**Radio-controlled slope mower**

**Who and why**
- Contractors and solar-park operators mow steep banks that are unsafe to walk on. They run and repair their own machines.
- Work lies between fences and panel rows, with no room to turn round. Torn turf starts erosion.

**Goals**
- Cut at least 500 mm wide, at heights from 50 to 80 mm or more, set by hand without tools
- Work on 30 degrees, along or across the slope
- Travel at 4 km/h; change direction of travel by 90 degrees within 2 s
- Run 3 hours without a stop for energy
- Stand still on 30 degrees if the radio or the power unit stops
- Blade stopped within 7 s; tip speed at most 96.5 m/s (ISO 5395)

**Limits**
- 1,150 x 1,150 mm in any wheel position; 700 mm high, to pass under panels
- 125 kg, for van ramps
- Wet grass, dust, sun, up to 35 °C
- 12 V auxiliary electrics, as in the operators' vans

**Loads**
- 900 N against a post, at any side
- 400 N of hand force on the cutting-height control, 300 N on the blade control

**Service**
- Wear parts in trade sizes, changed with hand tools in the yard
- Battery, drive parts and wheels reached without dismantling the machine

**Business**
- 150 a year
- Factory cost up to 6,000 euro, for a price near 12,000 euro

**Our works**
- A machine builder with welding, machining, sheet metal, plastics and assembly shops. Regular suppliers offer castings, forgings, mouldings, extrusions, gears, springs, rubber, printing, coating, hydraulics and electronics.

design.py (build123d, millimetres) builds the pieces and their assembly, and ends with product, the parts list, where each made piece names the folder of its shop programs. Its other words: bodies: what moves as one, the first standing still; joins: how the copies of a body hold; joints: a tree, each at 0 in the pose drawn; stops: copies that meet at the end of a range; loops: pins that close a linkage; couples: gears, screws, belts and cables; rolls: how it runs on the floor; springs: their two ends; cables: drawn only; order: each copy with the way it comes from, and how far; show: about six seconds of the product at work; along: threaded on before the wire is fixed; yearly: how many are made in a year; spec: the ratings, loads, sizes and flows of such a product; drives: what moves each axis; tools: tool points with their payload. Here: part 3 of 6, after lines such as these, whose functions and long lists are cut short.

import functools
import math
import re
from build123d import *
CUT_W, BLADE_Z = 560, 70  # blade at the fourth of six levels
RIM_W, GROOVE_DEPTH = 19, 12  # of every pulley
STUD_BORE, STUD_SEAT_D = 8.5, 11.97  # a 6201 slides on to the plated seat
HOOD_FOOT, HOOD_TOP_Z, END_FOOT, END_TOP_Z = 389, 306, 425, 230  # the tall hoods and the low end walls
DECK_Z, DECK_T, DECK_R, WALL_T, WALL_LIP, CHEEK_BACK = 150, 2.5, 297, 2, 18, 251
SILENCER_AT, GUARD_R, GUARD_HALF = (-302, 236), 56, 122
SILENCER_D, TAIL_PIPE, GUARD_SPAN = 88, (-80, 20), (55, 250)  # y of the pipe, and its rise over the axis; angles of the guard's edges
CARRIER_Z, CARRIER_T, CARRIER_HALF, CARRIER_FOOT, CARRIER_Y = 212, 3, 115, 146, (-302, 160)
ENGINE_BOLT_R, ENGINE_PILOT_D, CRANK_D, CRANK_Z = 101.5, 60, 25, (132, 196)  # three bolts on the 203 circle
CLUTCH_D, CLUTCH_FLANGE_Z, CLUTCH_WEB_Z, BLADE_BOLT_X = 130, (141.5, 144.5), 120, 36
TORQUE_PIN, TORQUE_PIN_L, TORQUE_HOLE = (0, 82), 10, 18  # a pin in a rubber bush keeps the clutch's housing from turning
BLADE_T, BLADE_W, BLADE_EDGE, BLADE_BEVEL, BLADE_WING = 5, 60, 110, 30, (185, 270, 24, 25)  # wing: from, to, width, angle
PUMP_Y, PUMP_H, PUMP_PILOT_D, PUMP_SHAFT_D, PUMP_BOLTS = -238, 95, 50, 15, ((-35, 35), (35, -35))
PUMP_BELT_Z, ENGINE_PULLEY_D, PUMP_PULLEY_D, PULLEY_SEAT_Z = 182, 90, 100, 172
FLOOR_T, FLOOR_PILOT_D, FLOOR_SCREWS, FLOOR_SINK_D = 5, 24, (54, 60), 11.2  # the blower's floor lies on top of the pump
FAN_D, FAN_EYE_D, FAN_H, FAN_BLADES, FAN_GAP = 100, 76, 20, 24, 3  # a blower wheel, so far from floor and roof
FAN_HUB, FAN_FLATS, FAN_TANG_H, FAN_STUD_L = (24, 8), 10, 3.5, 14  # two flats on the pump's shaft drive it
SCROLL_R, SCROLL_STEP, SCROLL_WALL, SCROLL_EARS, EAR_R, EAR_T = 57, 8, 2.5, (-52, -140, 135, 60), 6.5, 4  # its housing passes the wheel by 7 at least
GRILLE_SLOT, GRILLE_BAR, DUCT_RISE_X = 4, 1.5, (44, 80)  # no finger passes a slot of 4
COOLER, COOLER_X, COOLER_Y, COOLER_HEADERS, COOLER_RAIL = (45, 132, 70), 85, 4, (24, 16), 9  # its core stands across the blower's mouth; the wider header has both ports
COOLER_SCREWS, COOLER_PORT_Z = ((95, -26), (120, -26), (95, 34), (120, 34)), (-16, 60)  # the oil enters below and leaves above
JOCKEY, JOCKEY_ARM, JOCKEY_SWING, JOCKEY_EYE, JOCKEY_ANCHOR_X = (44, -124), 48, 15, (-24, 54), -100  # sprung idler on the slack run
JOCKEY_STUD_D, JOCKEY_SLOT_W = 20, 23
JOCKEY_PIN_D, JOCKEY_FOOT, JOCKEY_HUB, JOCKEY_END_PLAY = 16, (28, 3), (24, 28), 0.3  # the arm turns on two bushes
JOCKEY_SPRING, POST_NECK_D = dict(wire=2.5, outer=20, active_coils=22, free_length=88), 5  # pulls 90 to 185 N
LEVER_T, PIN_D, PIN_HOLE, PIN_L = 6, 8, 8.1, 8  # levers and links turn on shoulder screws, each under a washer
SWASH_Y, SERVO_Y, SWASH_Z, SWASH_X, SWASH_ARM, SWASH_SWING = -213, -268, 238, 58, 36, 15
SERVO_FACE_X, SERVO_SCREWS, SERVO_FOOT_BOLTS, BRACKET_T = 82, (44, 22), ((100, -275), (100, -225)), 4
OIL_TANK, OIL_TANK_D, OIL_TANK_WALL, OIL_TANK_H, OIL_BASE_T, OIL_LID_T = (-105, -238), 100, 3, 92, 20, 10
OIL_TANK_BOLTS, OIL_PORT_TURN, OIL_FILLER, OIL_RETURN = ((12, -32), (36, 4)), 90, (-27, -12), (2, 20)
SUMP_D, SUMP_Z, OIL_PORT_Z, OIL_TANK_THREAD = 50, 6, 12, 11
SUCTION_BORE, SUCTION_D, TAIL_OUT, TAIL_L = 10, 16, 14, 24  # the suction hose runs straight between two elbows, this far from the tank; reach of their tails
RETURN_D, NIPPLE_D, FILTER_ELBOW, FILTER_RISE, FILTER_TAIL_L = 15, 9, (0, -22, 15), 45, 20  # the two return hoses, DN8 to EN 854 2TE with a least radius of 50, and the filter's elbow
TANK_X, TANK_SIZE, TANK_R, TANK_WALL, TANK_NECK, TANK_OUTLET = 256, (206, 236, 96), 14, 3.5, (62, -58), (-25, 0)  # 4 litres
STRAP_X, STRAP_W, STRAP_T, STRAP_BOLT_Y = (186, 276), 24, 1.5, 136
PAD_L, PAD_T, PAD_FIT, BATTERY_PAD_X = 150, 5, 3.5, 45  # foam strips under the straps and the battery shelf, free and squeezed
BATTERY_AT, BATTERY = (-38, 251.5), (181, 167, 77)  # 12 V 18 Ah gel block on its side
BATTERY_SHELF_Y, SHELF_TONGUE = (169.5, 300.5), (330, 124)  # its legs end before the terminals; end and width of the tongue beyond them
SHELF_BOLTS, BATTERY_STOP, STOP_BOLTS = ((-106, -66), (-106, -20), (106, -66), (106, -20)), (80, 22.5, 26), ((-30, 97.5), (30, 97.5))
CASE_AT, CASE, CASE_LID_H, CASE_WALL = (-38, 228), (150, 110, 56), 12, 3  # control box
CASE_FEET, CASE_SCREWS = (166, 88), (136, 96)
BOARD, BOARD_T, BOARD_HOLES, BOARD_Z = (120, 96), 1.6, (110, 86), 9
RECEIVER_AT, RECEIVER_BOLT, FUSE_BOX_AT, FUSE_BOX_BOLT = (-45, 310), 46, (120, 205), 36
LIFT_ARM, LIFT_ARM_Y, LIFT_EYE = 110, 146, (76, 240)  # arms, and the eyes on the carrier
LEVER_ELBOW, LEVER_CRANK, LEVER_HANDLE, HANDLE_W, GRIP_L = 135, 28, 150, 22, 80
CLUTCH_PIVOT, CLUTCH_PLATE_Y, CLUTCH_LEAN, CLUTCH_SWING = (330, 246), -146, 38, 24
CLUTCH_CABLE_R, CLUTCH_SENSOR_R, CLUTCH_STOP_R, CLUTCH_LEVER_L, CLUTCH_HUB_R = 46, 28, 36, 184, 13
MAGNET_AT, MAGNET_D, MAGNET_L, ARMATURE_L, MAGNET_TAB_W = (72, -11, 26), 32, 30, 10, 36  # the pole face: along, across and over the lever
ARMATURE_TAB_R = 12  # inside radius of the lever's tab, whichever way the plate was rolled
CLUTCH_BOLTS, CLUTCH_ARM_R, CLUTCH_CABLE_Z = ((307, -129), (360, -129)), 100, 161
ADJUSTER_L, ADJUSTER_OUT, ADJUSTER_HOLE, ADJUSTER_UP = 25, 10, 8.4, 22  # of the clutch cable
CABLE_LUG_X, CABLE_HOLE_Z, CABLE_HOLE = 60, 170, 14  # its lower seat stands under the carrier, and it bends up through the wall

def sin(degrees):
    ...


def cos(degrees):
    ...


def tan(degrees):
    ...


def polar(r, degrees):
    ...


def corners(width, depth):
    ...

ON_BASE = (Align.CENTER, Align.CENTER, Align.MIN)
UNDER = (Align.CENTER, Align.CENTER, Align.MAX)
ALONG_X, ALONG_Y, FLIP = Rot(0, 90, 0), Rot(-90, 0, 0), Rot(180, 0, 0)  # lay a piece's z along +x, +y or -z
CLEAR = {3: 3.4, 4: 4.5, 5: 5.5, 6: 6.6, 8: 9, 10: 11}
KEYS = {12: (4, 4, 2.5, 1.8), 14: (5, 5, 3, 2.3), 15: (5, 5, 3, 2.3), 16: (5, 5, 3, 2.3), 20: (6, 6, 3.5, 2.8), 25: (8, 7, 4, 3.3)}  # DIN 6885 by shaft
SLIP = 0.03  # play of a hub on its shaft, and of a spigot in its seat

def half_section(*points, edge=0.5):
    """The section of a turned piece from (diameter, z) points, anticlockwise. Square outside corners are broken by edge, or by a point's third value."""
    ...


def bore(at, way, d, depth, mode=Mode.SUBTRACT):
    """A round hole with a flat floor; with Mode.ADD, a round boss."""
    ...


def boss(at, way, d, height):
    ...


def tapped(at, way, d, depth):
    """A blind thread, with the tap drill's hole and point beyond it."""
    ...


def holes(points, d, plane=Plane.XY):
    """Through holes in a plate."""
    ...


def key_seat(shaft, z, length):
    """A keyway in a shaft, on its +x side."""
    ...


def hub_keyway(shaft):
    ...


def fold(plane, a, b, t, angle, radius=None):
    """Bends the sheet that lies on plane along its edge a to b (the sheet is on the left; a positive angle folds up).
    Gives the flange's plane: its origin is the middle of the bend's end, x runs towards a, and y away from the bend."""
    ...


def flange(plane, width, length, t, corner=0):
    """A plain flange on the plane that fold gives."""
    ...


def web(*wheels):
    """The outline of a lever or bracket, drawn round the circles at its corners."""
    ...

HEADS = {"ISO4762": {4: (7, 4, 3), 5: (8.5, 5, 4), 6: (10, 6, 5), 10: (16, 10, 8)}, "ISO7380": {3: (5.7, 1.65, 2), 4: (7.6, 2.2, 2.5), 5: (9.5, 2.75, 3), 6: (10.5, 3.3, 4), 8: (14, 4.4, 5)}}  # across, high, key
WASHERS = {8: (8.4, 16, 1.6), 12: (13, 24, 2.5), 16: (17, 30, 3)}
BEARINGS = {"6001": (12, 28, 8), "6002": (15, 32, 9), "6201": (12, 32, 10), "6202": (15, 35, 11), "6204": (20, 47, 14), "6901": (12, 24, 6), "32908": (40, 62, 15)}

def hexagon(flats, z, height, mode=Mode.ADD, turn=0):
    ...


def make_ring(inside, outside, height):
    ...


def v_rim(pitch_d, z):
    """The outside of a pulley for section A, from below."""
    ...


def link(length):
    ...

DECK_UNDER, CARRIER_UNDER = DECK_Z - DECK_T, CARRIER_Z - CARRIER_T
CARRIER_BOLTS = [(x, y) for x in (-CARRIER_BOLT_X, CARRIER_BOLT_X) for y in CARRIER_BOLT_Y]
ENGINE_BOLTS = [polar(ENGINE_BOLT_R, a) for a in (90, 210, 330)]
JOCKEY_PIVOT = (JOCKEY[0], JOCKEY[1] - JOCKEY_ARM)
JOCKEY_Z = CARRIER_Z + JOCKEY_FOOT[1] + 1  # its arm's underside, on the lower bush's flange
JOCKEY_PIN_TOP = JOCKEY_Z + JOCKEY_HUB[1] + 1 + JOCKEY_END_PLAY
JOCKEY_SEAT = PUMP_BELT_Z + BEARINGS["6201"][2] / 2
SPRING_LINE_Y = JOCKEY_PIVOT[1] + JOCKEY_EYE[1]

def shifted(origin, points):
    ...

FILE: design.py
def make_carrier():
    """A hat section over the pump belt; it carries the engine and the pump."""
    (start, end), top, bend = CARRIER_Y, Plane.XY.offset(CARRIER_UNDER), 2 * CARRIER_T
    half, leg = CARRIER_HALF - bend, CARRIER_Z - DECK_Z - 2 * bend
    swing = JOCKEY_SWING - math.degrees((JOCKEY_SLOT_W - JOCKEY_STUD_D - 0.4) / 2 / JOCKEY_ARM)
    with BuildPart() as carrier:
        with BuildSketch(top):
            Polygon((-half, start), (half, start), (half, end), (-half, end), align=None)
            with Locations(JOCKEY_PIVOT):
                SlotArc(Edge.make_circle(JOCKEY_ARM, start_angle=90 - swing, end_angle=90 + swing), JOCKEY_SLOT_W, mode=Mode.SUBTRACT)
        extrude(amount=CARRIER_T)
        for edge in (((half, start), (half, end)), ((-half, end), (-half, start))):
            side = fold(top, *edge, CARRIER_T, -90)
            flange(side, end - start, leg, CARRIER_T)
            flange(fold(side, ((end - start) / 2, leg), ((start - end) / 2, leg), CARRIER_T, 90), end - start, CARRIER_FOOT - CARRIER_HALF - CARRIER_T, CARRIER_T, 6)
        holes([(0, 0)], ENGINE_PILOT_D, top)
        holes([(0, PUMP_Y)], PUMP_PILOT_D, top)
        holes([*ENGINE_BOLTS, *shifted((0, PUMP_Y), PUMP_BOLTS), JOCKEY_PIVOT], CLEAR[8], top)
        holes([(JOCKEY_ANCHOR_X, SPRING_LINE_Y)] + shifted(OIL_TANK, OIL_TANK_BOLTS), CLEAR[6], top)
        holes(SERVO_FOOT_BOLTS, CLEAR[4], top)
        holes(CARRIER_BOLTS, CLEAR[8], Plane.XY.offset(DECK_Z))
        holes([(-CLUTCH_ARM_R, CABLE_HOLE_Z)], CABLE_HOLE, Plane.YZ.offset(CARRIER_HALF))
    return carrier.part


def make_cable_lug():
    """Stands on the deck plate, about the clutch cable."""
    with BuildPart() as lug:
        with BuildSketch() as outline:
            Polygon((-18, DECK_Z - CLUTCH_CABLE_Z), (18, DECK_Z - CLUTCH_CABLE_Z), (10, 9.5), (-10, 9.5), align=None)
            fillet(outline.vertices().group_by(Axis.Y)[-1], 4)
        extrude(amount=LEVER_T)
        holes([(0, 0)], ADJUSTER_HOLE)
    return lug.part


@functools.cache
def make_lift_eye():
    """Its foot reaches out to the carrier's wall."""
    with BuildPart() as eye:
        with BuildSketch():
            add(web((0, 0, 11), (4, CARRIER_Z - LIFT_EYE[1], 8), (23, CARRIER_Z - LIFT_EYE[1], 8)))
            with Locations((0, CARRIER_Z - LIFT_EYE[1])):
                Rectangle(100, 40, align=(Align.CENTER, Align.MAX), mode=Mode.SUBTRACT)
        extrude(amount=LEVER_T)
        holes([(0, 0)], 6)  # M6
    return eye.part


# ================================================================ engine, clutch and blade
FUEL_PUMP_AT, FUEL_INLET_L = (-55, -95, 60), 36  # on the crankcase
STARTER_AT, SOLENOID_AT = (-50, 115), (-92, 104)


def make_engine():
    """Crankcase, finned cylinder towards -x, carburettor, fuel pump and oil filler; it stands on z = 0."""
    with BuildPart() as engine:
        with BuildSketch():
            add(web(*[(*polar(ENGINE_BOLT_R if k % 2 else 0, 30 + 60 * k), 12 if k % 2 else 78) for k in range(6)]))
        extrude(amount=24)
        with BuildSketch(Plane.XY.offset(14)):
            RectangleRounded(190, 170, 60)
        extrude(amount=116)
        boss((0, 0, 0), (0, 0, -1), ENGINE_PILOT_D - 0.3, 6)
        boss((-80, 0, 72), (-1, 0, 0), 80, 125)
        with BuildSketch(*[Plane.YZ.offset(-x) for x in range(112, 200, 11)]):
            with Locations((0, 72)):
                RectangleRounded(108, 102, 14)
        extrude(amount=3)
        for start, end, width, height in ((-232, -200, 104, 100), (-250, -232, 76, 68)):  # head and rocker cover
            with BuildSketch(Plane.YZ.offset(start)):
                with Locations((0, 72)):
                    RectangleRounded(width, height, 12)
            extrude(amount=end - start)
        boss((-208, -70, 80), (1, 0, 0), 26, 10)
        boss((-204, -45, 80), (0, -1, 0), 20, 32)
        boss((-200, -73, 80), (1, 0, 0), 34, 52)  # carburettor
        boss((-172, -73, 80), (0, 0, -1), 32, 44)
        boss(Vector(FUEL_PUMP_AT) + Vector(0, 25, 0), (0, -1, 0), 44, 35)  # pulse pump: the tank lies lower than the carburettor
        boss(FUEL_PUMP_AT, (1, 0, 0), 6, FUEL_INLET_L)
        boss(Vector(FUEL_PUMP_AT) - Vector(0, 0, 14), (-11, 2, 0), 7, 112)
        boss((-216, 30, 100), (0, 1, 1), 13, 34)  # spark plug
        boss((62, 68, 40), (1, 1, 1.2), 24, 62)  # oil filler
        for x, y in ENGINE_BOLTS:
            bore((x, y, 0), (0, 0, 1), 8, 20)
        bore((0, 0, -6), (0, 0, 1), 30.1, 106)
    return engine.part


def make_engine_shroud():
    """Fan housing with the pull starter, and the air cleaner."""
    with BuildPart() as shroud:
        with BuildSketch(Plane.XY.offset(130)):
            add(web((0, 0, 132), (-195, 38, 28), (-195, -38, 28)))
        extrude(amount=34)
        revolve(half_section((0, 164), (264, 164), (258, 186), (232, 200), (172, 200), (160, 238), (140, 246), (0, 246), edge=0), Axis.Z)
        with PolarLocations(80, 20):
            with Locations((0, 0, 224)):
                Box(20, 9, 28, mode=Mode.SUBTRACT)
        with BuildSketch(Plane.XY.offset(44)):
            with Locations((-158, -121)):
                RectangleRounded(96, 62, 16)
        extrude(amount=84)
        boss((-128, -97, 124), (1, 1.4, 0.5), 6, 34)
    return shroud.part


def on_silencer(y=0, angle=0):
    """On its axis, with z pointing outward at that angle from +x."""
    return Plane((SILENCER_AT[0], y, SILENCER_AT[1] - CARRIER_Z), x_dir=(0, 1, 0), z_dir=(cos(angle), 0, sin(angle)))


TAIL_PIPE_AT = on_silencer(TAIL_PIPE[0], 90).offset(TAIL_PIPE[1]).origin


def make_engine_silencer():
    """Its tail pipe ends inside the guard, and blows out over the end wall."""
    half = ((0, 115), (60, 115), (SILENCER_D - 8, 108), (SILENCER_D, 96))
    with BuildPart() as silencer:
        add(Pos(on_silencer().origin) * ALONG_Y * Solid.revolve(half_section(*((d, -y) for d, y in half), *half[::-1], edge=0), 360, Axis.Z))
        with BuildLine() as pipe:
            FilletPolyline((-216, 52, 58), (-216, 82, 58), (-285, 82, 40), radius=16)
        sweep(Face(Wire.make_circle(12, Plane((-216, 52, 58), z_dir=(0, 1, 0)))), pipe.wire())
        boss(TAIL_PIPE_AT, (-1, 0, 0), 22, GUARD_R - 9)
        bore(TAIL_PIPE_AT - Vector(GUARD_R, 0, 0), (1, 0, 0), 19, 30)
    return silencer.part


def make_silencer_guard():
    """Perforated sheet with closed ends, which stand on the silencer's ends; it is open towards the engine."""
    start, end = GUARD_SPAN
    with BuildPart() as guard:
        section = [(0, 115), (10, 115), (10, GUARD_HALF - 1), (GUARD_R - 1, GUARD_HALF - 1)]
        section += [(r, -y) for r, y in section[::-1]] + [(0, -GUARD_HALF), (GUARD_R, -GUARD_HALF), (GUARD_R, GUARD_HALF), (0, GUARD_HALF)]
        edge = on_silencer(0, start)
        revolve(Face(Wire.make_polygon([edge.from_local_coords((y, 0, r)) for r, y in section])), Axis(edge.origin, (0, -1, 0)), end - start)
        spots = [on_silencer(y, angle).offset(GUARD_R - 3) for y in range(-100, 101, 20) for angle in range(start + 15, end - 30, 18)]
        add([Solid.make_cylinder(4, 5, spot) for spot in spots if (spot.origin - TAIL_PIPE_AT + Vector(GUARD_R - 7, 0, 0)).length > 24], mode=Mode.SUBTRACT)
        bore(TAIL_PIPE_AT, (-1, 0, 0), 30, GUARD_R + 5)
    return guard.part


def make_engine_starter():
    with BuildPart() as starter:
        boss((*STARTER_AT, 40), (0, 0, 1), 62, 90)
        boss((*SOLENOID_AT, 70), (0, 0, 1), 34, 60)
        boss((*SOLENOID_AT, 70), (0, 0, -1), 6, 10)
    return starter.part


def make_crankshaft():
    end, shoulder = (z - CARRIER_Z for z in CRANK_Z)
    with BuildPart() as shaft:
        revolve(half_section((0, end), (CRANK_D, end), (CRANK_D, shoulder), (30, shoulder), (30, 99.9), (0, 99.9)), Axis.Z)
        key_seat(CRANK_D, (end + shoulder) / 2, 56)
        bore((0, 0, end), (0, 0, 1), 10, 30)
    return shaft.part


def belt_pulley(pitch_d, shaft):
    """A pulley of the pump belt, with its hub up to the shaft's shoulder."""
    with BuildPart() as pulley:
        revolve(half_section((shaft + SLIP, PULLEY_SEAT_Z), (shaft + 15, PULLEY_SEAT_Z, 0), (shaft + 16, PUMP_BELT_Z - RIM_W / 2), *v_rim(pitch_d, PUMP_BELT_Z), (shaft + 15, PUMP_BELT_Z + RIM_W / 2),
                             (shaft + 15, CRANK_Z[1]), (shaft + SLIP, CRANK_Z[1])), Axis.Z)
        hub_keyway(shaft)
    return pulley.part


def make_engine_pulley():
    return belt_pulley(ENGINE_PULLEY_D, CRANK_D)


def make_pump_pulley():
    return belt_pulley(PUMP_PULLEY_D, PUMP_SHAFT_D)


def make_clutch_housing():
    """Blade brake clutch: the cup with the brake band and the ball ramp. It hangs on the rotor by its own bearing, clear of the deck, whose opening its flange covers."""
    low, high = CLUTCH_FLANGE_Z
    with BuildPart() as housing:
        extrude(Pos(0, 0, low) * web((0, 0, 76), (0, -CLUTCH_ARM_R, 22), (0, 0, 76), (*TORQUE_PIN, 18)), high - low, dir=(0, 0, 1))
        Hole(CLUTCH_D / 2 - 10, 2 * DECK_Z)
        revolve(half_section((CLUTCH_D - 8, 96), (CLUTCH_D, 96), (CLUTCH_D, low), (CLUTCH_D - 12, DECK_Z), (96, DECK_Z + 3), (92, DECK_Z + 8),
                             (56, DECK_Z + 8), (56, DECK_Z + 13.2), (60, DECK_Z + 13.2), (60, DECK_Z + 15), (40.1, DECK_Z + 15), (40.1, 140), (CLUTCH_D - 8, 140), edge=0), Axis.Z)
        holes([TORQUE_PIN], TORQUE_HOLE, Plane.XY.offset(DECK_Z))
    return housing.part


def make_torque_bush():
    """Sits in the clutch's flange; z = 0 is its face under the deck plate."""
    low, high = (z - DECK_UNDER for z in CLUTCH_FLANGE_Z)
    bottom, rim, waist = WASHERS[8][2] - TORQUE_PIN_L - 0.1, TORQUE_HOLE + 4, TORQUE_HOLE + 0.4
    with BuildPart() as bush:
        revolve(half_section((PIN_D, bottom), (16, bottom), (rim, low - 1), (rim, low), (waist, low), (waist, high), (rim, high), (rim, high + 1), (14, 0), (PIN_D, 0), edge=0), Axis.Z)
    return bush.part


def make_clutch_rotor():
    """Hub, friction disc and blade flange, drawn engaged."""
    seat = BLADE_Z + BLADE_T
    with BuildPart() as rotor:
        revolve(half_section((34, BLADE_Z), (40, BLADE_Z, 0.5), (40, seat), (98, seat), (98, 92), (CLUTCH_D - 10, 100), (CLUTCH_D - 10, 139.8), (40, 139.8), (40, PULLEY_SEAT_Z), (CRANK_D + SLIP, PULLEY_SEAT_Z),
                             (CRANK_D + SLIP, CRANK_Z[0] - 2), (10.5, CRANK_Z[0] - 2), (10.5, CLUTCH_WEB_Z), (34, CLUTCH_WEB_Z), edge=0), Axis.Z)
        with Locations((0, 0, CRANK_Z[0])):
            Box(CRANK_D / 2 + KEYS[CRANK_D][3], KEYS[CRANK_D][0], 60, align=(Align.MIN, Align.CENTER, Align.MIN), mode=Mode.SUBTRACT)
        for side in (-1, 1):
            bore((side * BLADE_BOLT_X, 0, seat), (0, 0, 1), 10, 18)
    return rotor.part


def make_clutch_arm():
    with BuildPart() as arm:
        extrude(Pos(0, 0, DECK_Z + 8.1) * web((0, 0, 38), (0, -CLUTCH_ARM_R, 9)), 5, dir=(0, 0, 1))
        holes([(0, 0)], 56.1, Plane.XY.offset(DECK_Z))
    return arm.part


def make_blade():
    """Cuts turning clockwise from above; the wings behind the edges lift the grass."""
    start, end, width, angle = BLADE_WING
    with BuildPart() as blade:
        with BuildSketch():
            Rectangle(CUT_W, BLADE_W)
            with Locations((start - 3, BLADE_W / 2), (3 - start, -BLADE_W / 2)):
                SlotOverall(12, 6, rotation=90, mode=Mode.SUBTRACT)
        extrude(amount=BLADE_T)
        for side in (-1, 1):
            flange(fold(Plane.XY, (side * end, side * BLADE_W / 2), (side * start, side * BLADE_W / 2), BLADE_T, angle, 3 * BLADE_T), end - start, width, BLADE_T, 6)
            with BuildSketch(Plane.YZ.offset(side * (CUT_W / 2 - BLADE_EDGE))):
                Polygon((-side * BLADE_W / 2, 0), (-side * BLADE_W / 2, BLADE_T), (side * (BLADE_T / tan(BLADE_BEVEL) - BLADE_W / 2), BLADE_T), align=None)
            extrude(amount=BLADE_EDGE, dir=(side, 0, 0), mode=Mode.SUBTRACT)
        holes([(0, 0)], 40.2)
        holes([(-BLADE_BOLT_X, 0), (BLADE_BOLT_X, 0)], CLEAR[10])
    return blade.part


# ================================================================ pump, its belt and its servo
PUMP_END_Z, FLOOR_Z = PULLEY_SEAT_Z + 0.5, CARRIER_Z + PUMP_H
BLOWER_Z = FLOOR_Z + FLOOR_T
FAN_Z = BLOWER_Z + FAN_GAP
PUMP_PORTS, PUMP_PORT_X, ELBOW_TURN, ELBOW_L = ((-22, 85), (14, 85)), 47, 40, 18  # y and z of the two working ports on its +x side, and their elbows
PUMP_FEEDS, VALVE_AT, VALVE_THREAD = ((-20, 50), (-22, 84)), (14, 42, 80), 14  # x and z of suction and brake line, and the brake valve, on its +y side
SUCTION_AT = (PUMP_FEEDS[0][0], OIL_TANK[1] + OIL_TANK_D / 2 + TAIL_OUT - PUMP_Y, PUMP_FEEDS[0][1])  # its elbow points down at the tank's
SUCTION_RISE = math.degrees(math.atan2(SUCTION_AT[2] - OIL_PORT_Z, SUCTION_AT[0] - OIL_TANK[0]))
SUCTION_WAY = Vector(-cos(SUCTION_RISE), 0, -sin(SUCTION_RISE))
CORE_HALF = (COOLER[1] - sum(COOLER_HEADERS)) / 2
COOLER_PORT_Y, NIPPLE_L = COOLER_Y - CORE_HALF - COOLER_HEADERS[0] / 2, 12
DRAIN_AT = (-20, COOLER_PORT_Y, BLOWER_Z + COOLER_PORT_Z[0] - CARRIER_Z)  # the elbow of the case drain, which carries all of the charge pump's oil


def make_pump():
    """Variable axial-piston pump with its elbows, bypass screw and the cap of its centring spring; it stands on z = 0, and its end cover has a pilot and four threads."""
    with BuildPart() as pump:
        with BuildSketch():
            RectangleRounded(90, 94, 10)
        extrude(amount=66)
        with BuildSketch(Plane.XY.offset(66)):
            RectangleRounded(76, 84, 6)
        extrude(amount=PUMP_H - 66)
        boss((0, 0, 0), (0, 0, -1), PUMP_PILOT_D - 0.3, 5)
        boss((0, 0, PUMP_H), (0, 0, 1), FLOOR_PILOT_D - 0.3, FLOOR_T - 1)
        boss((45, SWASH_Y - PUMP_Y, SWASH_Z - CARRIER_Z), (1, 0, 0), 28, 5)
        boss((-45, SWASH_Y - PUMP_Y - 4, SWASH_Z - CARRIER_Z), (-1, 0, 0), 30, 6)
        for y, z in PUMP_PORTS:
            boss((38, y, z), (1, 0, 0), 18, 17)
            boss((PUMP_PORT_X, y, z), polar(1, ELBOW_TURN), 14, ELBOW_L)
        suction, brake = ((x, 42, z) for x, z in PUMP_FEEDS)
        boss(suction, (0, 1, 0), 18, SUCTION_AT[1] - suction[1] + 8)
        boss(SUCTION_AT, SUCTION_WAY, SUCTION_BORE, TAIL_L)
        boss(brake, (0, 1, 0), 14, 8)
        boss(brake, (0, 1, 0), 8, 16)
        boss((DRAIN_AT[0], -42, DRAIN_AT[2]), (0, -1, 0), 16, 19)
        boss(DRAIN_AT, (1, 0, 0), NIPPLE_D, 8 + NIPPLE_L)
        boss((20, -47, 50), (0, -1, 0), 14, 8)  # bypass screw
        for x, y in PUMP_BOLTS:
            bore((x, y, 0), (0, 0, 1), 8, 20)
        for x, y in corners(*FLOOR_SCREWS):
            bore((x, y, PUMP_H), (0, 0, -1), 5, 10)
        bore(VALVE_AT, (0, -1, 0), 20, VALVE_THREAD + 2)
        bore((0, 0, -5), (0, 0, 1), 20.1, 45)
        bore((0, 0, 40), (0, 0, 1), 14.1, PUMP_H)
        bore((50, SWASH_Y - PUMP_Y, SWASH_Z - CARRIER_Z), (-1, 0, 0), 15.1, 25)
    return pump.part


VALVE_TAG = (19, 0, 22)  # where its lead enters the coil


def make_brake_valve():
    """A cartridge with its coil, seated on z = 0. With current it passes the charge pressure to the holding brake; without, it drains the brake into the pump's case."""
    with BuildPart() as valve:
        hexagon(22, 0, 6)
        revolve(half_section((0, -VALVE_THREAD), (20, -VALVE_THREAD, 1), (20, 6), (26, 6, 1), (26, 38, 1), (14, 38), (14, 44, 1), (0, 44), edge=0), Axis.Z)
        boss(VALVE_TAG, (-1, 0, 0), 8, 8)
    return valve.part


def make_pump_shaft():
    """Runs right through: the pulley below, the fan above."""
    end, shoulder, top = (z - CARRIER_Z for z in (PUMP_END_Z, CRANK_Z[1], FAN_Z + FAN_TANG_H))
    with BuildPart() as shaft:
        revolve(half_section((0, end), (PUMP_SHAFT_D, end), (PUMP_SHAFT_D, shoulder), (20, shoulder), (20, 39.9), (14, 39.9), (14, top), (6, top), (6, top + FAN_STUD_L), (0, top + FAN_STUD_L)), Axis.Z)
        key_seat(PUMP_SHAFT_D, (end + shoulder) / 2, 20)
        bore((0, 0, end), (0, 0, 1), 6, 14)
        with Locations(*[(0, side * (FAN_FLATS / 2 + 2), top) for side in (-1, 1)]):
            Box(14, 4, FAN_TANG_H, align=UNDER, mode=Mode.SUBTRACT)
    return shaft.part


def make_pump_fan():
    """Turns clockwise from above, the way its blades' tips point: it draws air down through the grille, and flings it outward."""
    eye, tip = FAN_EYE_D / 2, FAN_D / 2 - 1
    with BuildPart() as fan:
        Cylinder(FAN_D / 2, 1.5, align=ON_BASE)
        Cylinder(FAN_HUB[0] / 2, FAN_HUB[1], align=ON_BASE)
        with BuildSketch():
            with PolarLocations(0, FAN_BLADES):
                SlotArc(Edge.make_three_point_arc((eye + 1, 0), ((eye + tip) / 2 + 1, 0.5), polar(tip, -5)), 1)
        extrude(amount=FAN_H - 0.5)
        add(Pos(0, 0, FAN_H - 1.5) * make_ring(FAN_D - 10, FAN_D, 1.5))
        with BuildSketch():
            Circle(7.05)
            Rectangle(16, FAN_FLATS + 0.1, mode=Mode.INTERSECT)
        extrude(amount=FAN_TANG_H + 0.5, mode=Mode.SUBTRACT)
        Hole(CLEAR[6] / 2)
    return fan.part


SCROLL = [(Vector(x, y) * SCROLL_STEP / 2, SCROLL_R + k * SCROLL_STEP) for k, (x, y) in enumerate(((-1, -1), (-1, 1), (1, 1), (1, -1)))]  # centre and radius of each quarter, clockwise from +x
SCROLL_SCREWS = [tuple(centre + Vector(*polar(r + SCROLL_WALL + EAR_R - 1, a)))[:2] for (centre, r), a in zip(SCROLL, SCROLL_EARS)]


def scroll_outline(wall, mouth):
    """Seen from above, and set out by wall: four arcs that widen the way the wheel turns, and a duct as wide as the cooler's core, up to x = mouth."""
    low, high = COOLER_Y - CORE_HALF - wall, COOLER_Y + CORE_HALF + wall
    first, last = (math.degrees(math.asin((y - centre.Y) / (r + wall))) for y, (centre, r) in ((low, SCROLL[0]), (high, SCROLL[-1])))
    turns = (first, -90, -180, -270, last - 360)
    with BuildSketch() as outline:
        with BuildLine():
            arcs = [CenterArc(centre, r + wall, start, end - start) for (centre, r), start, end in zip(SCROLL, turns, turns[1:])]
            Polyline(arcs[-1] @ 1, (mouth, high), (mouth, low), arcs[0] @ 0)
        make_face()
    return outline.sketch


def scroll_body(wall, mouth):
    """The room in the blower, or with a wall its outside; the duct's roof rises to the top of the cooler."""
    roof, top, (start, end), lean = FAN_H + 2 * FAN_GAP + wall, COOLER[2] - 3 + wall, DUCT_RISE_X, wall / 2
    with BuildPart() as body:
        extrude(scroll_outline(wall, mouth), top, dir=(0, 0, 1))
        with BuildSketch(Plane.XZ):
            Polygon((-100, 0), (100, 0), (100, top), (end - lean, top), (start - lean, roof), (-100, roof), align=None)
        extrude(amount=100, both=True, mode=Mode.INTERSECT)
    return body.part


def make_blower_housing():
    """Shuts the wheel in: floor below, grille above, and the cooler across its mouth."""
    pitch = GRILLE_SLOT + GRILLE_BAR
    with BuildPart() as housing:
        add(scroll_body(SCROLL_WALL, COOLER_X - 0.5))
        for x, y in SCROLL_SCREWS:
            boss((x, y, 0), (0, 0, 1), 2 * EAR_R, EAR_T)
        add(scroll_body(0, COOLER_X), mode=Mode.SUBTRACT)
        with BuildSketch(Plane.XY.offset(FAN_H)):
            with GridLocations(pitch, 0, round(FAN_EYE_D / pitch), 1):
                Rectangle(GRILLE_SLOT, FAN_EYE_D)
            Circle(FAN_EYE_D / 2, mode=Mode.INTERSECT)
            with GridLocations(0, FAN_EYE_D / 3, 1, 2):
                Rectangle(FAN_EYE_D, GRILLE_BAR, mode=Mode.SUBTRACT)
        extrude(amount=2 * FAN_GAP + SCROLL_WALL, mode=Mode.SUBTRACT)
        holes(SCROLL_SCREWS, CLEAR[4])
    return housing.part


def make_blower_floor():
    """Centred on the pump's pilot, it carries the blower's housing and the cooler, so that nothing can shift against the wheel."""
    with BuildPart() as floor:
        with BuildSketch():
            add(scroll_outline(SCROLL_WALL + 1, COOLER_X))
            with Locations((COOLER_X + COOLER[0] / 2 - 4, COOLER_Y)):
                RectangleRounded(COOLER[0] + 8, 2 * CORE_HALF - 8, 4)
            with Locations(*SCROLL_SCREWS):
                Circle(EAR_R + 1)
        extrude(amount=FLOOR_T, dir=(0, 0, 1))
        holes([(0, 0)], FLOOR_PILOT_D)
        holes(COOLER_SCREWS, CLEAR[5])
        holes(SCROLL_SCREWS, 4)  # M4
        with Locations(*[(*at, FLOOR_T) for at in corners(*FLOOR_SCREWS)]):
            CounterSinkHole(CLEAR[5] / 2, FLOOR_SINK_D / 2, FLOOR_T, 90)
    return floor.part

def make_oil_cooler():
    """Flat tubes between two headers, on a rail with four threads; both hose nipples point to -x. The fins between the tubes are left out"""
    (depth, length, height), (inlet, outlet), middle = COOLER, COOLER_PORT_Z, COOLER_X + COOLER[0] / 2
    with BuildPart() as cooler:
        with BuildSketch():
            with Locations((middle, COOLER_Y - (COOLER_HEADERS[0] - COOLER_HEADERS[1]) / 2)):
                RectangleRounded(depth, length, 4)
        extrude(amount=height)
        with BuildSketch(Plane.YZ.offset(COOLER_X)):
            with Locations((COOLER_Y, (COOLER_RAIL + height - 3) / 2)):
                with GridLocations(0, (height - 3 - COOLER_RAIL - 6) / 6, 1, 7):
                    Rectangle(2 * CORE_HALF, 6)
        extrude(amount=depth, mode=Mode.SUBTRACT)
        boss((middle, COOLER_PORT_Y, 0), (0, 0, -1), 14, 7 - inlet)
        for x, z in ((middle - 7, inlet), (COOLER_X, outlet)):
            boss((x + 7, COOLER_PORT_Y, z), (-1, 0, 0), NIPPLE_D, 7 + NIPPLE_L)
        for x, y in COOLER_SCREWS:
            bore((x, y, 0), (0, 0, 1), 5, COOLER_RAIL - 1)
    return cooler.part


def control_shaft(length):
    """A trunnion with a square end for an arm; the shoulder lies on z = 0."""
    with BuildPart() as shaft:
        Cylinder(7.5, length, align=UNDER)
        Box(9.95, 9.95, LEVER_T - 0.3, align=ON_BASE)
        bore((0, 0, LEVER_T), (0, 0, -1), 4, 12)
    return shaft.part


def make_swash_shaft():
    return control_shaft(SWASH_X - 25.1)


def make_servo_output():
    return control_shaft(SERVO_FACE_X + 19.9 - SWASH_X - LEVER_T)


@functools.cache
def make_control_arm():
    with BuildPart() as arm:
        with BuildSketch():
            add(web((0, 0, 13), (SWASH_ARM, 0, 9)))
            Rectangle(10, 10, mode=Mode.SUBTRACT)
        extrude(amount=LEVER_T)
        holes([(SWASH_ARM, 0)], 6)  # M6
    return arm.part


def make_servo_link():
    return link(SWASH_Y - SERVO_Y)


def make_servo():
    """About its output; the mounting face is z = 0, and x points down."""
    with BuildPart() as servo:
        with BuildSketch():
            RectangleRounded(34, 56, 4)
        extrude(amount=58)
        boss((0, 28, 45), (0, 1, 0), 10, 6)
        for y, x in corners(*SERVO_SCREWS):
            bore((x, y, 0), (0, 0, 1), 4, 8)
        bore((0, 0, 0), (0, 0, 1), 15.1, 20)
    return servo.part


def make_servo_bracket():
    start, end, edge = SERVO_Y - 30, SERVO_FOOT_BOLTS[1][1] + 10, SERVO_FACE_X + BRACKET_T
    with BuildPart() as bracket:
        with BuildSketch() as foot:
            Polygon((edge, start), (CARRIER_HALF - 3, start), (CARRIER_HALF - 3, end), (edge, end), align=None)
            fillet(foot.vertices().group_by(Axis.X)[-1], 4)
        extrude(amount=BRACKET_T)
        flange(fold(Plane.XY, (edge, start + 60), (edge, start), BRACKET_T, 90), 60, SWASH_Z - CARRIER_Z + 19 - 2 * BRACKET_T, BRACKET_T, 4)
        face = Plane.YZ.offset(SERVO_FACE_X)
        holes([(SERVO_Y, SWASH_Z - CARRIER_Z)], 17, face)
        holes(shifted((SERVO_Y, SWASH_Z - CARRIER_Z), corners(*SERVO_SCREWS)), CLEAR[4], face)
        holes(SERVO_FOOT_BOLTS, 4)  # M4
    return bracket.part


def make_jockey_arm():
    """About its pivot."""
    with BuildPart() as arm:
        extrude(web((0, 0, JOCKEY_HUB[0] / 2 + 6), (0, JOCKEY_ARM, 12), (*JOCKEY_EYE, 8)), LEVER_T, dir=(0, 0, 1))
        holes([(0, 0)], JOCKEY_HUB[0] + 0.2)
        holes([(0, JOCKEY_ARM)], CLEAR[8])
        holes([JOCKEY_EYE], 6)  # M6
    return arm.part


def make_jockey_hub():
    """Welded into the arm; a bush in each end takes the couple of spring and belt."""
    (d, length), seat = JOCKEY_HUB, JOCKEY_PIN_D + 2
    with BuildPart() as hub:
        revolve(half_section((seat, 0), (d, 0), (d, length), (seat, length)), Axis.Z)
    return hub.part


def make_jockey_pin():
    """One bolt clamps it upright on its broad foot, and leaves the hub its end play."""
    d, t = JOCKEY_FOOT
    with BuildPart() as pin:
        revolve(half_section((STUD_BORE, CARRIER_Z, 0), (d, CARRIER_Z), (d, CARRIER_Z + t), (JOCKEY_PIN_D, CARRIER_Z + t), (JOCKEY_PIN_D, JOCKEY_PIN_TOP, 0.5), (STUD_BORE, JOCKEY_PIN_TOP, 0), edge=0.3), Axis.Z)
    return pin.part


def make_jockey_stud():
    """Hangs from the arm through the carrier's slot, whose ends stop it."""
    low = JOCKEY_SEAT - BEARINGS["6201"][2] + 0.4
    with BuildPart() as stud:
        revolve(half_section((STUD_BORE, low, 0), (STUD_SEAT_D, low), (STUD_SEAT_D, JOCKEY_SEAT), (17, JOCKEY_SEAT), (17, JOCKEY_SEAT + 6, 0),
                             (JOCKEY_STUD_D, JOCKEY_SEAT + 7.5), (JOCKEY_STUD_D, JOCKEY_Z), (STUD_BORE, JOCKEY_Z, 0), edge=0.3), Axis.Z)
    return stud.part


HOOK_REACH = (POST_NECK_D + JOCKEY_SPRING["wire"]) / 2  # beyond each post's axis
SPRING_FROM = JOCKEY_PIVOT[0] + JOCKEY_EYE[0]
JOCKEY_SPRING_L = SPRING_FROM - JOCKEY_ANCHOR_X + 2 * HOOK_REACH


def make_jockey_spring():
    """Its eyes lie round the necks of two posts."""
    with BuildPart() as spring:
        Cylinder(JOCKEY_SPRING["outer"] / 2, JOCKEY_SPRING_L, align=ON_BASE)
        Hole(JOCKEY_SPRING["outer"] / 2 - JOCKEY_SPRING["wire"])
        holes([(0, HOOK_REACH), (0, JOCKEY_SPRING_L - HOOK_REACH)], 8, Plane.XZ)
    return spring.part


@functools.cache
def make_spring_post(height, thread=6):
    """Spring anchor M6; the hook lies in its neck."""
    with BuildPart() as post:
        revolve(half_section((0, -thread), (6, -thread, 0.5), (6, 0), (8, 0), (8, height - 4), (POST_NECK_D, height - 2), (POST_NECK_D, height + 2), (8, height + 4), (8, height + 6), (0, height + 6), edge=0), Axis.Z)
        hexagon(10, 0, 3)
    return post.part


# ================================================================ tanks
def make_oil_tank_base():
    """A sump with the suction port in its side."""
    inside = OIL_TANK_D - 2 * OIL_TANK_WALL - 0.2
    with BuildPart() as base:
        revolve(half_section((0, 0), (OIL_TANK_D, 0), (OIL_TANK_D, OIL_BASE_T), (inside, OIL_BASE_T), (inside, OIL_BASE_T + 3), (SUMP_D, OIL_BASE_T + 3, 0), (SUMP_D, SUMP_Z), (0, SUMP_Z)), Axis.Z)
        bore((*polar(OIL_TANK_D / 2 + 1, OIL_PORT_TURN), OIL_PORT_Z), (*polar(-1, OIL_PORT_TURN), 0), 12, 25)  # M12 x 1.5
        for x, y in OIL_TANK_BOLTS:
            tapped((x, y, 0), (0, 0, 1), 6, OIL_TANK_THREAD)
    return base.part


def make_oil_tank_shell():
    with BuildPart() as shell:
        Cylinder(OIL_TANK_D / 2, OIL_TANK_H - OIL_BASE_T - OIL_LID_T + 3, align=ON_BASE)
        Hole(OIL_TANK_D / 2 - OIL_TANK_WALL)
    return shell.part


def make_oil_tank_lid():
    inside = OIL_TANK_D - 2 * OIL_TANK_WALL - 0.2
    with BuildPart() as lid:
        revolve(half_section((0, -OIL_LID_T), (inside, -OIL_LID_T), (inside, 3 - OIL_LID_T), (OIL_TANK_D, 3 - OIL_LID_T), (OIL_TANK_D, 0), (0, 0)), Axis.Z)
        holes([OIL_FILLER], 20)  # M20 x 1.5
        holes([OIL_RETURN], 27)  # M27 x 2
    return lid.part


def make_oil_cap():
    """Breather cap with dipstick."""
    with BuildPart() as cap:
        revolve(half_section((0, -48), (4, -48), (4, -10), (20, -10, 1), (20, 0), (32, 0), (32, 14, 2), (0, 14), edge=0), Axis.Z)
    return cap.part


@functools.cache
def make_hose_tail():
    """An elbow, with its tail along x. Its taper thread seals by itself in the round wall."""
    with BuildPart() as tail:
        revolve(half_section((0, -12), (12, -12, 0.8), (12, 2), (14, 2), (14, TAIL_OUT + 7), (0, TAIL_OUT + 7), edge=0), Axis.Z)
        hexagon(15, 2, 4)
        boss((0, 0, TAIL_OUT), (1, 0, 0), SUCTION_BORE, TAIL_L)
        bore((0, 0, TAIL_OUT + 4), (0, 0, -1), 7.5, TAIL_OUT + 16)
        bore((0, 0, TAIL_OUT), (1, 0, 0), 7, TAIL_L)
    return tail.part


FILTER_WAY = Vector(0, -cos(FILTER_RISE), sin(FILTER_RISE))


def make_oil_filter():
    """Screws into the tank's lid; its element hangs inside, and its head swivels, to point the elbow at the hose from the cooler."""
    with BuildPart() as oil_filter:
        revolve(half_section((0, -62), (23, -62), (23, -12), (27, -12, 1), (27, 0), (38, 0), (38, 26, 2), (0, 26), edge=0), Axis.Z)
        hexagon(19, 26, 6)
        boss((0, 0, FILTER_ELBOW[2]), (0, -1, 0), 14, 5 - FILTER_ELBOW[1])
        boss(FILTER_ELBOW, FILTER_WAY, NIPPLE_D, FILTER_TAIL_L)
    return oil_filter.part


NECK_D, NECK_H, NECK_HOLE, OUTLET_D, STRAP_SINK = 44, 22, 38, 14, 3  # of the fuel tank
PICKUP_ELBOW, PICKUP_STUB, STRAINER_D, STRAINER_L = (-16, 0, 10), 16, 18, 24
STRAP_H = TANK_SIZE[2] - STRAP_SINK + PAD_FIT


def tank_body(wall=0.0):
    """The fuel tank as a solid, or with a wall the room inside it."""
    length, width, height = TANK_SIZE
    with BuildPart() as body:
        with Locations((0, 0, height / 2)):
            Box(length - 2 * wall, width - 2 * wall, height - 2 * wall)
        fillet(body.edges(), TANK_R - wall)
        for x in STRAP_X:
            top, floor = STRAP_W / 2 + 1 + wall * tan(22.5), height - STRAP_SINK - wall
            with BuildSketch(Plane.XZ):
                Polygon((x - TANK_X - top, floor), (x - TANK_X + top, floor), (x - TANK_X + top + 10, floor + 10), (x - TANK_X - top - 10, floor + 10), align=None)
            extrude(amount=width, both=True, mode=Mode.SUBTRACT)
    return body.part


def make_fuel_tank():
    with BuildPart() as tank:
        add(tank_body())
        add(tank_body(TANK_WALL), mode=Mode.SUBTRACT)
        for at, d in ((TANK_NECK, NECK_HOLE), (TANK_OUTLET, OUTLET_D)):
            holes([at], d, Plane.XY.offset(TANK_SIZE[2]))
    return tank.part


def make_fuel_neck():
    """Spin-welded into the tank's top."""
    with BuildPart() as neck:
        revolve(half_section((33, -TANK_WALL), (NECK_HOLE - 0.1, -TANK_WALL, 0.5), (NECK_HOLE - 0.1, 0), (52, 0), (52, 3), (NECK_D, 4), (NECK_D, NECK_H), (33, NECK_H), edge=0), Axis.Z)
    return neck.part


def make_fuel_cap():
    with BuildPart() as cap:
        revolve(half_section((NECK_D, -16), (NECK_D + 10, -16), (NECK_D + 10, 4, 2), (0, 4), (0, 0), (NECK_D, 0), edge=0), Axis.Z)
        with PolarLocations(NECK_D / 2 + 7, 12):
            Cylinder(3.5, 40, mode=Mode.SUBTRACT)
    return cap.part


def make_fuel_pickup():
    """An elbow in its rubber bush, whose barb lies behind the wall; a limp hose hangs from it."""
    with BuildPart() as pickup:
        revolve(half_section((0, -PICKUP_STUB), (6, -PICKUP_STUB), (6, -8), (14, -8), (16, -TANK_WALL), (14.8, -TANK_WALL), (14.8, 0), (20, 0), (20, 3), (10, 3), (10, 15), (0, 15), edge=0), Axis.Z)
        boss(PICKUP_ELBOW, (1, 0, 0), 7, -PICKUP_ELBOW[0])
    return pickup.part


def make_fuel_strainer():
    """Weighted: on any slope it slides with its hose to the tank's lowest corner. The hose's nipple ends at z = 0."""
    with BuildPart() as strainer:
        revolve(half_section((0, 0), (6, 0), (6, 6), (STRAINER_D, 6, 2), (STRAINER_D, STRAINER_L, 3), (0, STRAINER_L), edge=0), Axis.Z)
    return strainer.part


def hat(half, height, width, t, foot, radius, corner):
    """A strap across y that stands on z = 0: half its inside, its inside height, and the reach of its feet."""
    top, leg = Plane.XY.offset(height), height - radius - 2 * t
    with BuildSketch(top) as back:
        Rectangle(width, 2 * (half - radius))
    extrude(back.sketch, t)
    for side in (-1, 1):
        down = fold(top, (side * width / 2, side * (half - radius)), (-side * width / 2, side * (half - radius)), t, -90, radius)
        flange(down, width, leg, t)
        flange(fold(down, (width / 2, leg), (-width / 2, leg), t, 90), width, foot - half - 2 * t, t, corner)


@functools.cache
def make_tank_strap():
    with BuildPart() as strap:
        hat(TANK_SIZE[1] / 2 + 1, STRAP_H, STRAP_W, STRAP_T, STRAP_BOLT_Y + 10, 6, 4)
        holes([(0, -STRAP_BOLT_Y), (0, STRAP_BOLT_Y)], CLEAR[6])
    return strap.part


# ================================================================ clutch lever
# The lever pulls the clutch in against its spring, and only a magnet holds it there. Without current it flies back to its stop, and the brake closes.
CLUTCH_TAB_X = CLUTCH_PIVOT[0] - 42


def on_clutch_plate(r, lean, aside=0):
    return CLUTCH_PIVOT[0] + r * sin(lean) + aside * cos(lean), CLUTCH_PIVOT[1] + r * cos(lean) - aside * sin(lean)


SENSOR_AT = on_clutch_plate(0, CLUTCH_LEAN, -CLUTCH_SENSOR_R)
LEVER_STOP_AT = on_clutch_plate(CLUTCH_STOP_R, CLUTCH_LEAN - CLUTCH_SWING, -CLUTCH_HUB_R - HEADS["ISO4762"][6][0] / 2)


def make_clutch_bracket():
    """An upright plate with a foot on the deck, and tabs for the cable's sheath and the magnet; the lever lies on its +y face."""
    face, bend = Plane((0, CLUTCH_PLATE_Y, 0), x_dir=(1, 0, 0), z_dir=(0, -1, 0)), 2 * BRACKET_T
    left, right, low = CLUTCH_TAB_X + bend, CLUTCH_BOLTS[1][0] + 12, DECK_Z + bend
    (along, aside, over), cable, waist = MAGNET_AT, on_clutch_plate(CLUTCH_CABLE_R, CLUTCH_LEAN)[1], CLUTCH_PIVOT[0] + 24
    inner, outer = (on_clutch_plate(along + side * MAGNET_TAB_W / 2, CLUTCH_LEAN, aside + MAGNET_L - BRACKET_T) for side in (-1, 1))
    with BuildPart() as bracket:
        with BuildSketch(face):
            Polygon((left, low), (right, low), (right, low + 12), (waist, END_TOP_Z - 15), (waist, END_TOP_Z + 15), inner, outer,
                    on_clutch_plate(along + MAGNET_TAB_W / 2, CLUTCH_LEAN, -12), (left, cable + 12), align=None)
        extrude(amount=BRACKET_T)
        flange(fold(face, (left, low), (right, low), BRACKET_T, -90), right - left, 23, BRACKET_T, 4)
        for edge, width, at, d in ((((left, cable + 12), (left, cable - 12)), 24, ADJUSTER_UP, ADJUSTER_HOLE), ((inner, outer), MAGNET_TAB_W, over + 0.1 - BRACKET_T, CLEAR[5])):
            tab = fold(face, *edge, BRACKET_T, -90)
            flange(tab, width, at + 12, BRACKET_T, 4)
            holes([(0, at)], d, tab)
        holes([CLUTCH_PIVOT, LEVER_STOP_AT], 6, face)  # M6
        holes([SENSOR_AT], 8, face)  # M8 x 1
        holes(CLUTCH_BOLTS, CLEAR[6], Plane.XY.offset(DECK_Z))
    return bracket.part


def make_clutch_lever():
    """Its tab carries the magnet's armature. Its tail covers the sensor while the blade is engaged; that, or a broken lead, blocks the starter."""
    (along, aside, over), half = MAGNET_AT, 14
    edge, seat = aside - ARMATURE_L + ARMATURE_TAB_R, over - LEVER_T - ARMATURE_TAB_R
    with BuildPart() as lever:
        with BuildSketch():
            add(web((0, 0, CLUTCH_HUB_R), (0, -CLUTCH_SENSOR_R, 5)))
            add(web((0, 0, CLUTCH_HUB_R), (along + half, 0, CLUTCH_HUB_R)))
            with Locations(((along + CLUTCH_LEVER_L) / 2, 0)):
                SlotCenterToCenter(CLUTCH_LEVER_L - along, HANDLE_W)
            with Locations((along, edge - LEVER_T)):
                Rectangle(2 * half + LEVER_T, 2 * LEVER_T, mode=Mode.SUBTRACT)
                with GridLocations(2 * half + LEVER_T, 0, 2, 1):  # a relief on each side of the bend
                    SlotCenterToCenter(2 * LEVER_T, LEVER_T, rotation=90, mode=Mode.SUBTRACT)
        extrude(amount=LEVER_T)
        tab = fold(Plane.XY, (along - half, edge), (along + half, edge), LEVER_T, 90, ARMATURE_TAB_R)
        flange(tab, 2 * half, seat + 12, LEVER_T, 6)
        holes([(0, seat)], CLEAR[5], tab)
        holes([(0, 0)], PIN_HOLE)
        holes([(CLUTCH_CABLE_R, 0)], 6)  # M6
    return lever.part


def make_holding_magnet():
    """Its pole face lies on z = 0."""
    with BuildPart() as magnet:
        revolve(half_section((0, 0), (14, 0), (14, 0.5), (MAGNET_D - 5, 0.5), (MAGNET_D - 5, 0), (MAGNET_D, 0), (MAGNET_D, MAGNET_L, 1), (5, MAGNET_L), (5, MAGNET_L - 8), (0, MAGNET_L - 8), edge=0), Axis.Z)
    return magnet.part


def make_armature():
    """The disc tilts on its stem to lie flat on the poles."""
    with BuildPart() as armature:
        revolve(half_section((0, 7 - ARMATURE_L), (5, 7 - ARMATURE_L), (5, -ARMATURE_L), (14, -ARMATURE_L), (14, -4), (MAGNET_D, -4, 0.5), (MAGNET_D, 0), (0, 0), edge=0), Axis.Z)
    return armature.part


def make_clutch_sensor():
    with BuildPart() as sensor:
        Cylinder(4, 16, align=ON_BASE)
        hexagon(13, BRACKET_T - 0.8, 3)
    return sensor.part


# ================================================================ electrics
SHELF_H = BATTERY[2] + PAD_FIT
SHELF_TOP = DECK_Z + SHELF_H + WALL_T
CASE_PORTS = [(side, y) for side in (-1, 1) for y in (-30, -10, 10, 30)]  # side, and place along it
MINUS_PORT, ENGINE_PORT, MOTOR_PORT, RADIO_PORT, PLUS_PORT, SERVO_PORT, CLUTCH_PORT, PANEL_PORT = range(8)
PORT_THREADS = [{MINUS_PORT: (12, 1.5), PLUS_PORT: (12, 1.5), MOTOR_PORT: (16, 1.5)}.get(k, (12, 1)) for k in range(8)]  # three glands, five sockets
PORT_Z, SOCKET_H, PLUG_TAIL = 16, 12, (28, 0, 16)
TERMINAL = (BATTERY[0] / 2 - 13, BATTERY[1] / 2 - 15, BATTERY[2] - 13)  # the foot of the plus post
BATTERY_SHELF_AT = (BATTERY_AT[0], sum(BATTERY_SHELF_Y) / 2)
SHELF_STUDS = shifted(CASE_AT, corners(*CASE_FEET)) + shifted(RECEIVER_AT, [(-RECEIVER_BOLT, 0), (RECEIVER_BOLT, 0)])


def make_battery():
    """Its terminals lie in two notches on the +y side, behind the hood."""
    length, width, height = BATTERY
    with BuildPart() as battery:
        Box(length, width, height, align=ON_BASE)
        fillet(battery.edges().group_by(Axis.Z)[-1], 3)
        for side in (-1, 1):
            with Locations((side * (length / 2 - 12), width / 2, height - 12)):
                Box(26, 30, 26, mode=Mode.SUBTRACT)
            boss((side * TERMINAL[0], *TERMINAL[1:]), (0, 1, 0), 12, 9)
    return battery.part


@functools.cache
def make_terminal_boot():
    """Pushed over a battery post and its lugs; the leads leave towards +x."""
    with BuildPart() as boot:
        with BuildSketch():
            RectangleRounded(22, 22, 4)
        extrude(amount=13)
        bore((0, 0, 0), (0, 0, 1), 11.7, 9)
        with Locations((9, 0, 0)):
            Box(10, 16, 9, align=ON_BASE, mode=Mode.SUBTRACT)
    return boot.part


def make_battery_shelf():
    """Holds the battery down, and carries the control box and the receiver; the battery slides out from under it, towards the hood. Its y lies along the machine's x."""
    top, half, (end, tongue) = Plane.XY.offset(SHELF_H), (BATTERY_SHELF_Y[1] - BATTERY_SHELF_Y[0]) / 2, SHELF_TONGUE

    def own(points):
        return [(y - BATTERY_SHELF_AT[1], BATTERY_SHELF_AT[0] - x) for x, y in points]

    with BuildPart() as shelf:
        hat(BATTERY[0] / 2 + 0.5, SHELF_H, 2 * half, WALL_T, abs(SHELF_BOLTS[0][0]) + 11, WALL_T, 4)
        with BuildSketch(top):
            RectangleRounded(end - BATTERY_SHELF_AT[1], tongue, 4, align=(Align.MIN, Align.CENTER))
        extrude(amount=WALL_T)
        flange(fold(top, (-half, 40), (-half, -40), WALL_T, -90), 80, 14, WALL_T, 4)
        holes(own(shifted(BATTERY_AT, SHELF_BOLTS)), CLEAR[6])
        holes(own(SHELF_STUDS), 4, top)  # clinch studs M4
    return shelf.part


def make_battery_stop():
    """An angle behind the battery, about whose middle it is drawn."""
    (width, foot, height), edge = BATTERY_STOP, BATTERY[1] / 2 + 0.5 + 2 * WALL_T
    with BuildPart() as stop:
        flange(Plane((0, edge, 0)), width, foot - 2 * WALL_T, WALL_T, 4)
        flange(fold(Plane.XY, (-width / 2, edge), (width / 2, edge), WALL_T, 90), width, height - 2 * WALL_T, WALL_T, 4)
        holes(STOP_BOLTS, CLEAR[6])
    return stop.part


def make_case():
    """A sealed box with feet, corner posts and four bosses for the board."""
    length, width, height = CASE
    with BuildPart() as case:
        with BuildSketch():
            RectangleRounded(length, width, 6)
        extrude(amount=height - CASE_LID_H)
        with BuildSketch():
            RectangleRounded(CASE_FEET[0] + 12, CASE_FEET[1] + 16, 5)
        extrude(amount=4)
        with BuildSketch(Plane.XY.offset(CASE_WALL)):
            Rectangle(length - 2 * CASE_WALL, width - 2 * CASE_WALL)
            with Locations(*corners(*CASE_SCREWS)):
                Circle(6, mode=Mode.SUBTRACT)
        extrude(amount=height, mode=Mode.SUBTRACT)
        for x, y in corners(*BOARD_HOLES):
            boss((x, y, CASE_WALL), (0, 0, 1), 7, BOARD_Z - CASE_WALL)
            bore((x, y, BOARD_Z), (0, 0, -1), 3, 6)
        for x, y in corners(*CASE_SCREWS):
            bore((x, y, height - CASE_LID_H), (0, 0, -1), 4, 11)
        for (side, y), (d, _) in zip(CASE_PORTS, PORT_THREADS):
            bore((side * length / 2, y, PORT_Z), (-side, 0, 0), d, CASE_WALL)
        holes(corners(*CASE_FEET), CLEAR[4])
    return case.part


def make_case_lid():
    length, width, _ = CASE
    with BuildPart() as lid:
        with BuildSketch():
            RectangleRounded(length, width, 6)
        extrude(amount=CASE_LID_H)
        chamfer(lid.edges().group_by(Axis.Z)[-1], 1.5)
        with BuildSketch():
            Rectangle(length - 2 * CASE_WALL, width - 2 * CASE_WALL)
            with Locations(*corners(*CASE_SCREWS)):
                Circle(6, mode=Mode.SUBTRACT)
        extrude(amount=CASE_LID_H - CASE_WALL, mode=Mode.SUBTRACT)
        holes(corners(*CASE_SCREWS), CLEAR[4])
    return lid.part


def make_controller_board():
    with BuildPart() as board:
        with BuildSketch():
            RectangleRounded(*BOARD, 2)
        extrude(amount=BOARD_T)
        holes(corners(*BOARD_HOLES), 3.2)
    return board.part


@functools.cache
def make_gland(d):
    flats, dome, top, hole = {12: (15, 16.7, 22, 6.5), 16: (19, 21.2, 25, 10)}[d]
    with BuildPart() as gland:
        hexagon(flats, 0, 3.5)
        revolve(half_section((0, -8), (d, -8), (d, 5.5), (dome, 5.5), (dome, top - 6), (dome - 0.8, top - 4.9), (0.72 * dome, top), (0, top), edge=0), Axis.Z)
        Hole(hole / 2)
    return gland.part


@functools.cache
def make_socket():
    """Circular connector M12; its flange lies on z = 0."""
    with BuildPart() as socket:
        hexagon(15, 0, 4)
        revolve(half_section((0, -8), (12, -8, 0.5), (12, 0), (14.5, 0), (14.5, SOCKET_H), (12, SOCKET_H), (12, SOCKET_H - 8), (0, SOCKET_H - 8), edge=0), Axis.Z)
    return socket.part


@functools.cache
def make_plug():
    """Angled, and moulded on its lead; its screwed ring seats on z = 0."""
    with BuildPart() as plug:
        revolve(half_section((0, -7.5), (12, -7.5, 0.5), (12, 0), (15, 0), (15, 8), (13, 8), (13, PLUG_TAIL[2] + 6.5, 2), (0, PLUG_TAIL[2] + 6.5), edge=0), Axis.Z)
        boss(PLUG_TAIL, (-1, 0, 0), 10, PLUG_TAIL[0])
    return plug.part


COAX_SOCKET = (-RECEIVER_BOLT - 3, 11, 13)


def make_receiver():
    with BuildPart() as receiver:
        with BuildSketch():
            RectangleRounded(2 * RECEIVER_BOLT + 12, 20, 4)
        extrude(amount=4)
        Box(2 * RECEIVER_BOLT - 14, 36, 22, align=ON_BASE)
        boss(COAX_SOCKET, (1, 0, 0), 8, 10)
        holes([(-RECEIVER_BOLT, 0), (RECEIVER_BOLT, 0)], CLEAR[4])
    return receiver.part


def make_fuse_box():
    with BuildPart() as box:
        with BuildSketch():
            RectangleRounded(20, 2 * FUSE_BOX_BOLT + 14, 4)
        extrude(amount=5)
        with BuildSketch():
            RectangleRounded(46, 2 * FUSE_BOX_BOLT - 16, 4)
        extrude(amount=38)
        holes([(0, -FUSE_BOX_BOLT), (0, FUSE_BOX_BOLT)], CLEAR[5])
    return box.part


def panel_body(d, front, back):
    """A device in a round panel hole, whose front lies on z = 0; front: the points of what shows."""
    with BuildPart() as body:
        revolve(half_section((0, -back), (d - 2, -back), (d - 2, -14), (d, -14), (d, 0), *front, edge=0), Axis.Z)
    return body.part


def make_stop_button():
    return panel_body(22, ((29.5, 0), (29.5, 11), (0, 11)), 47)
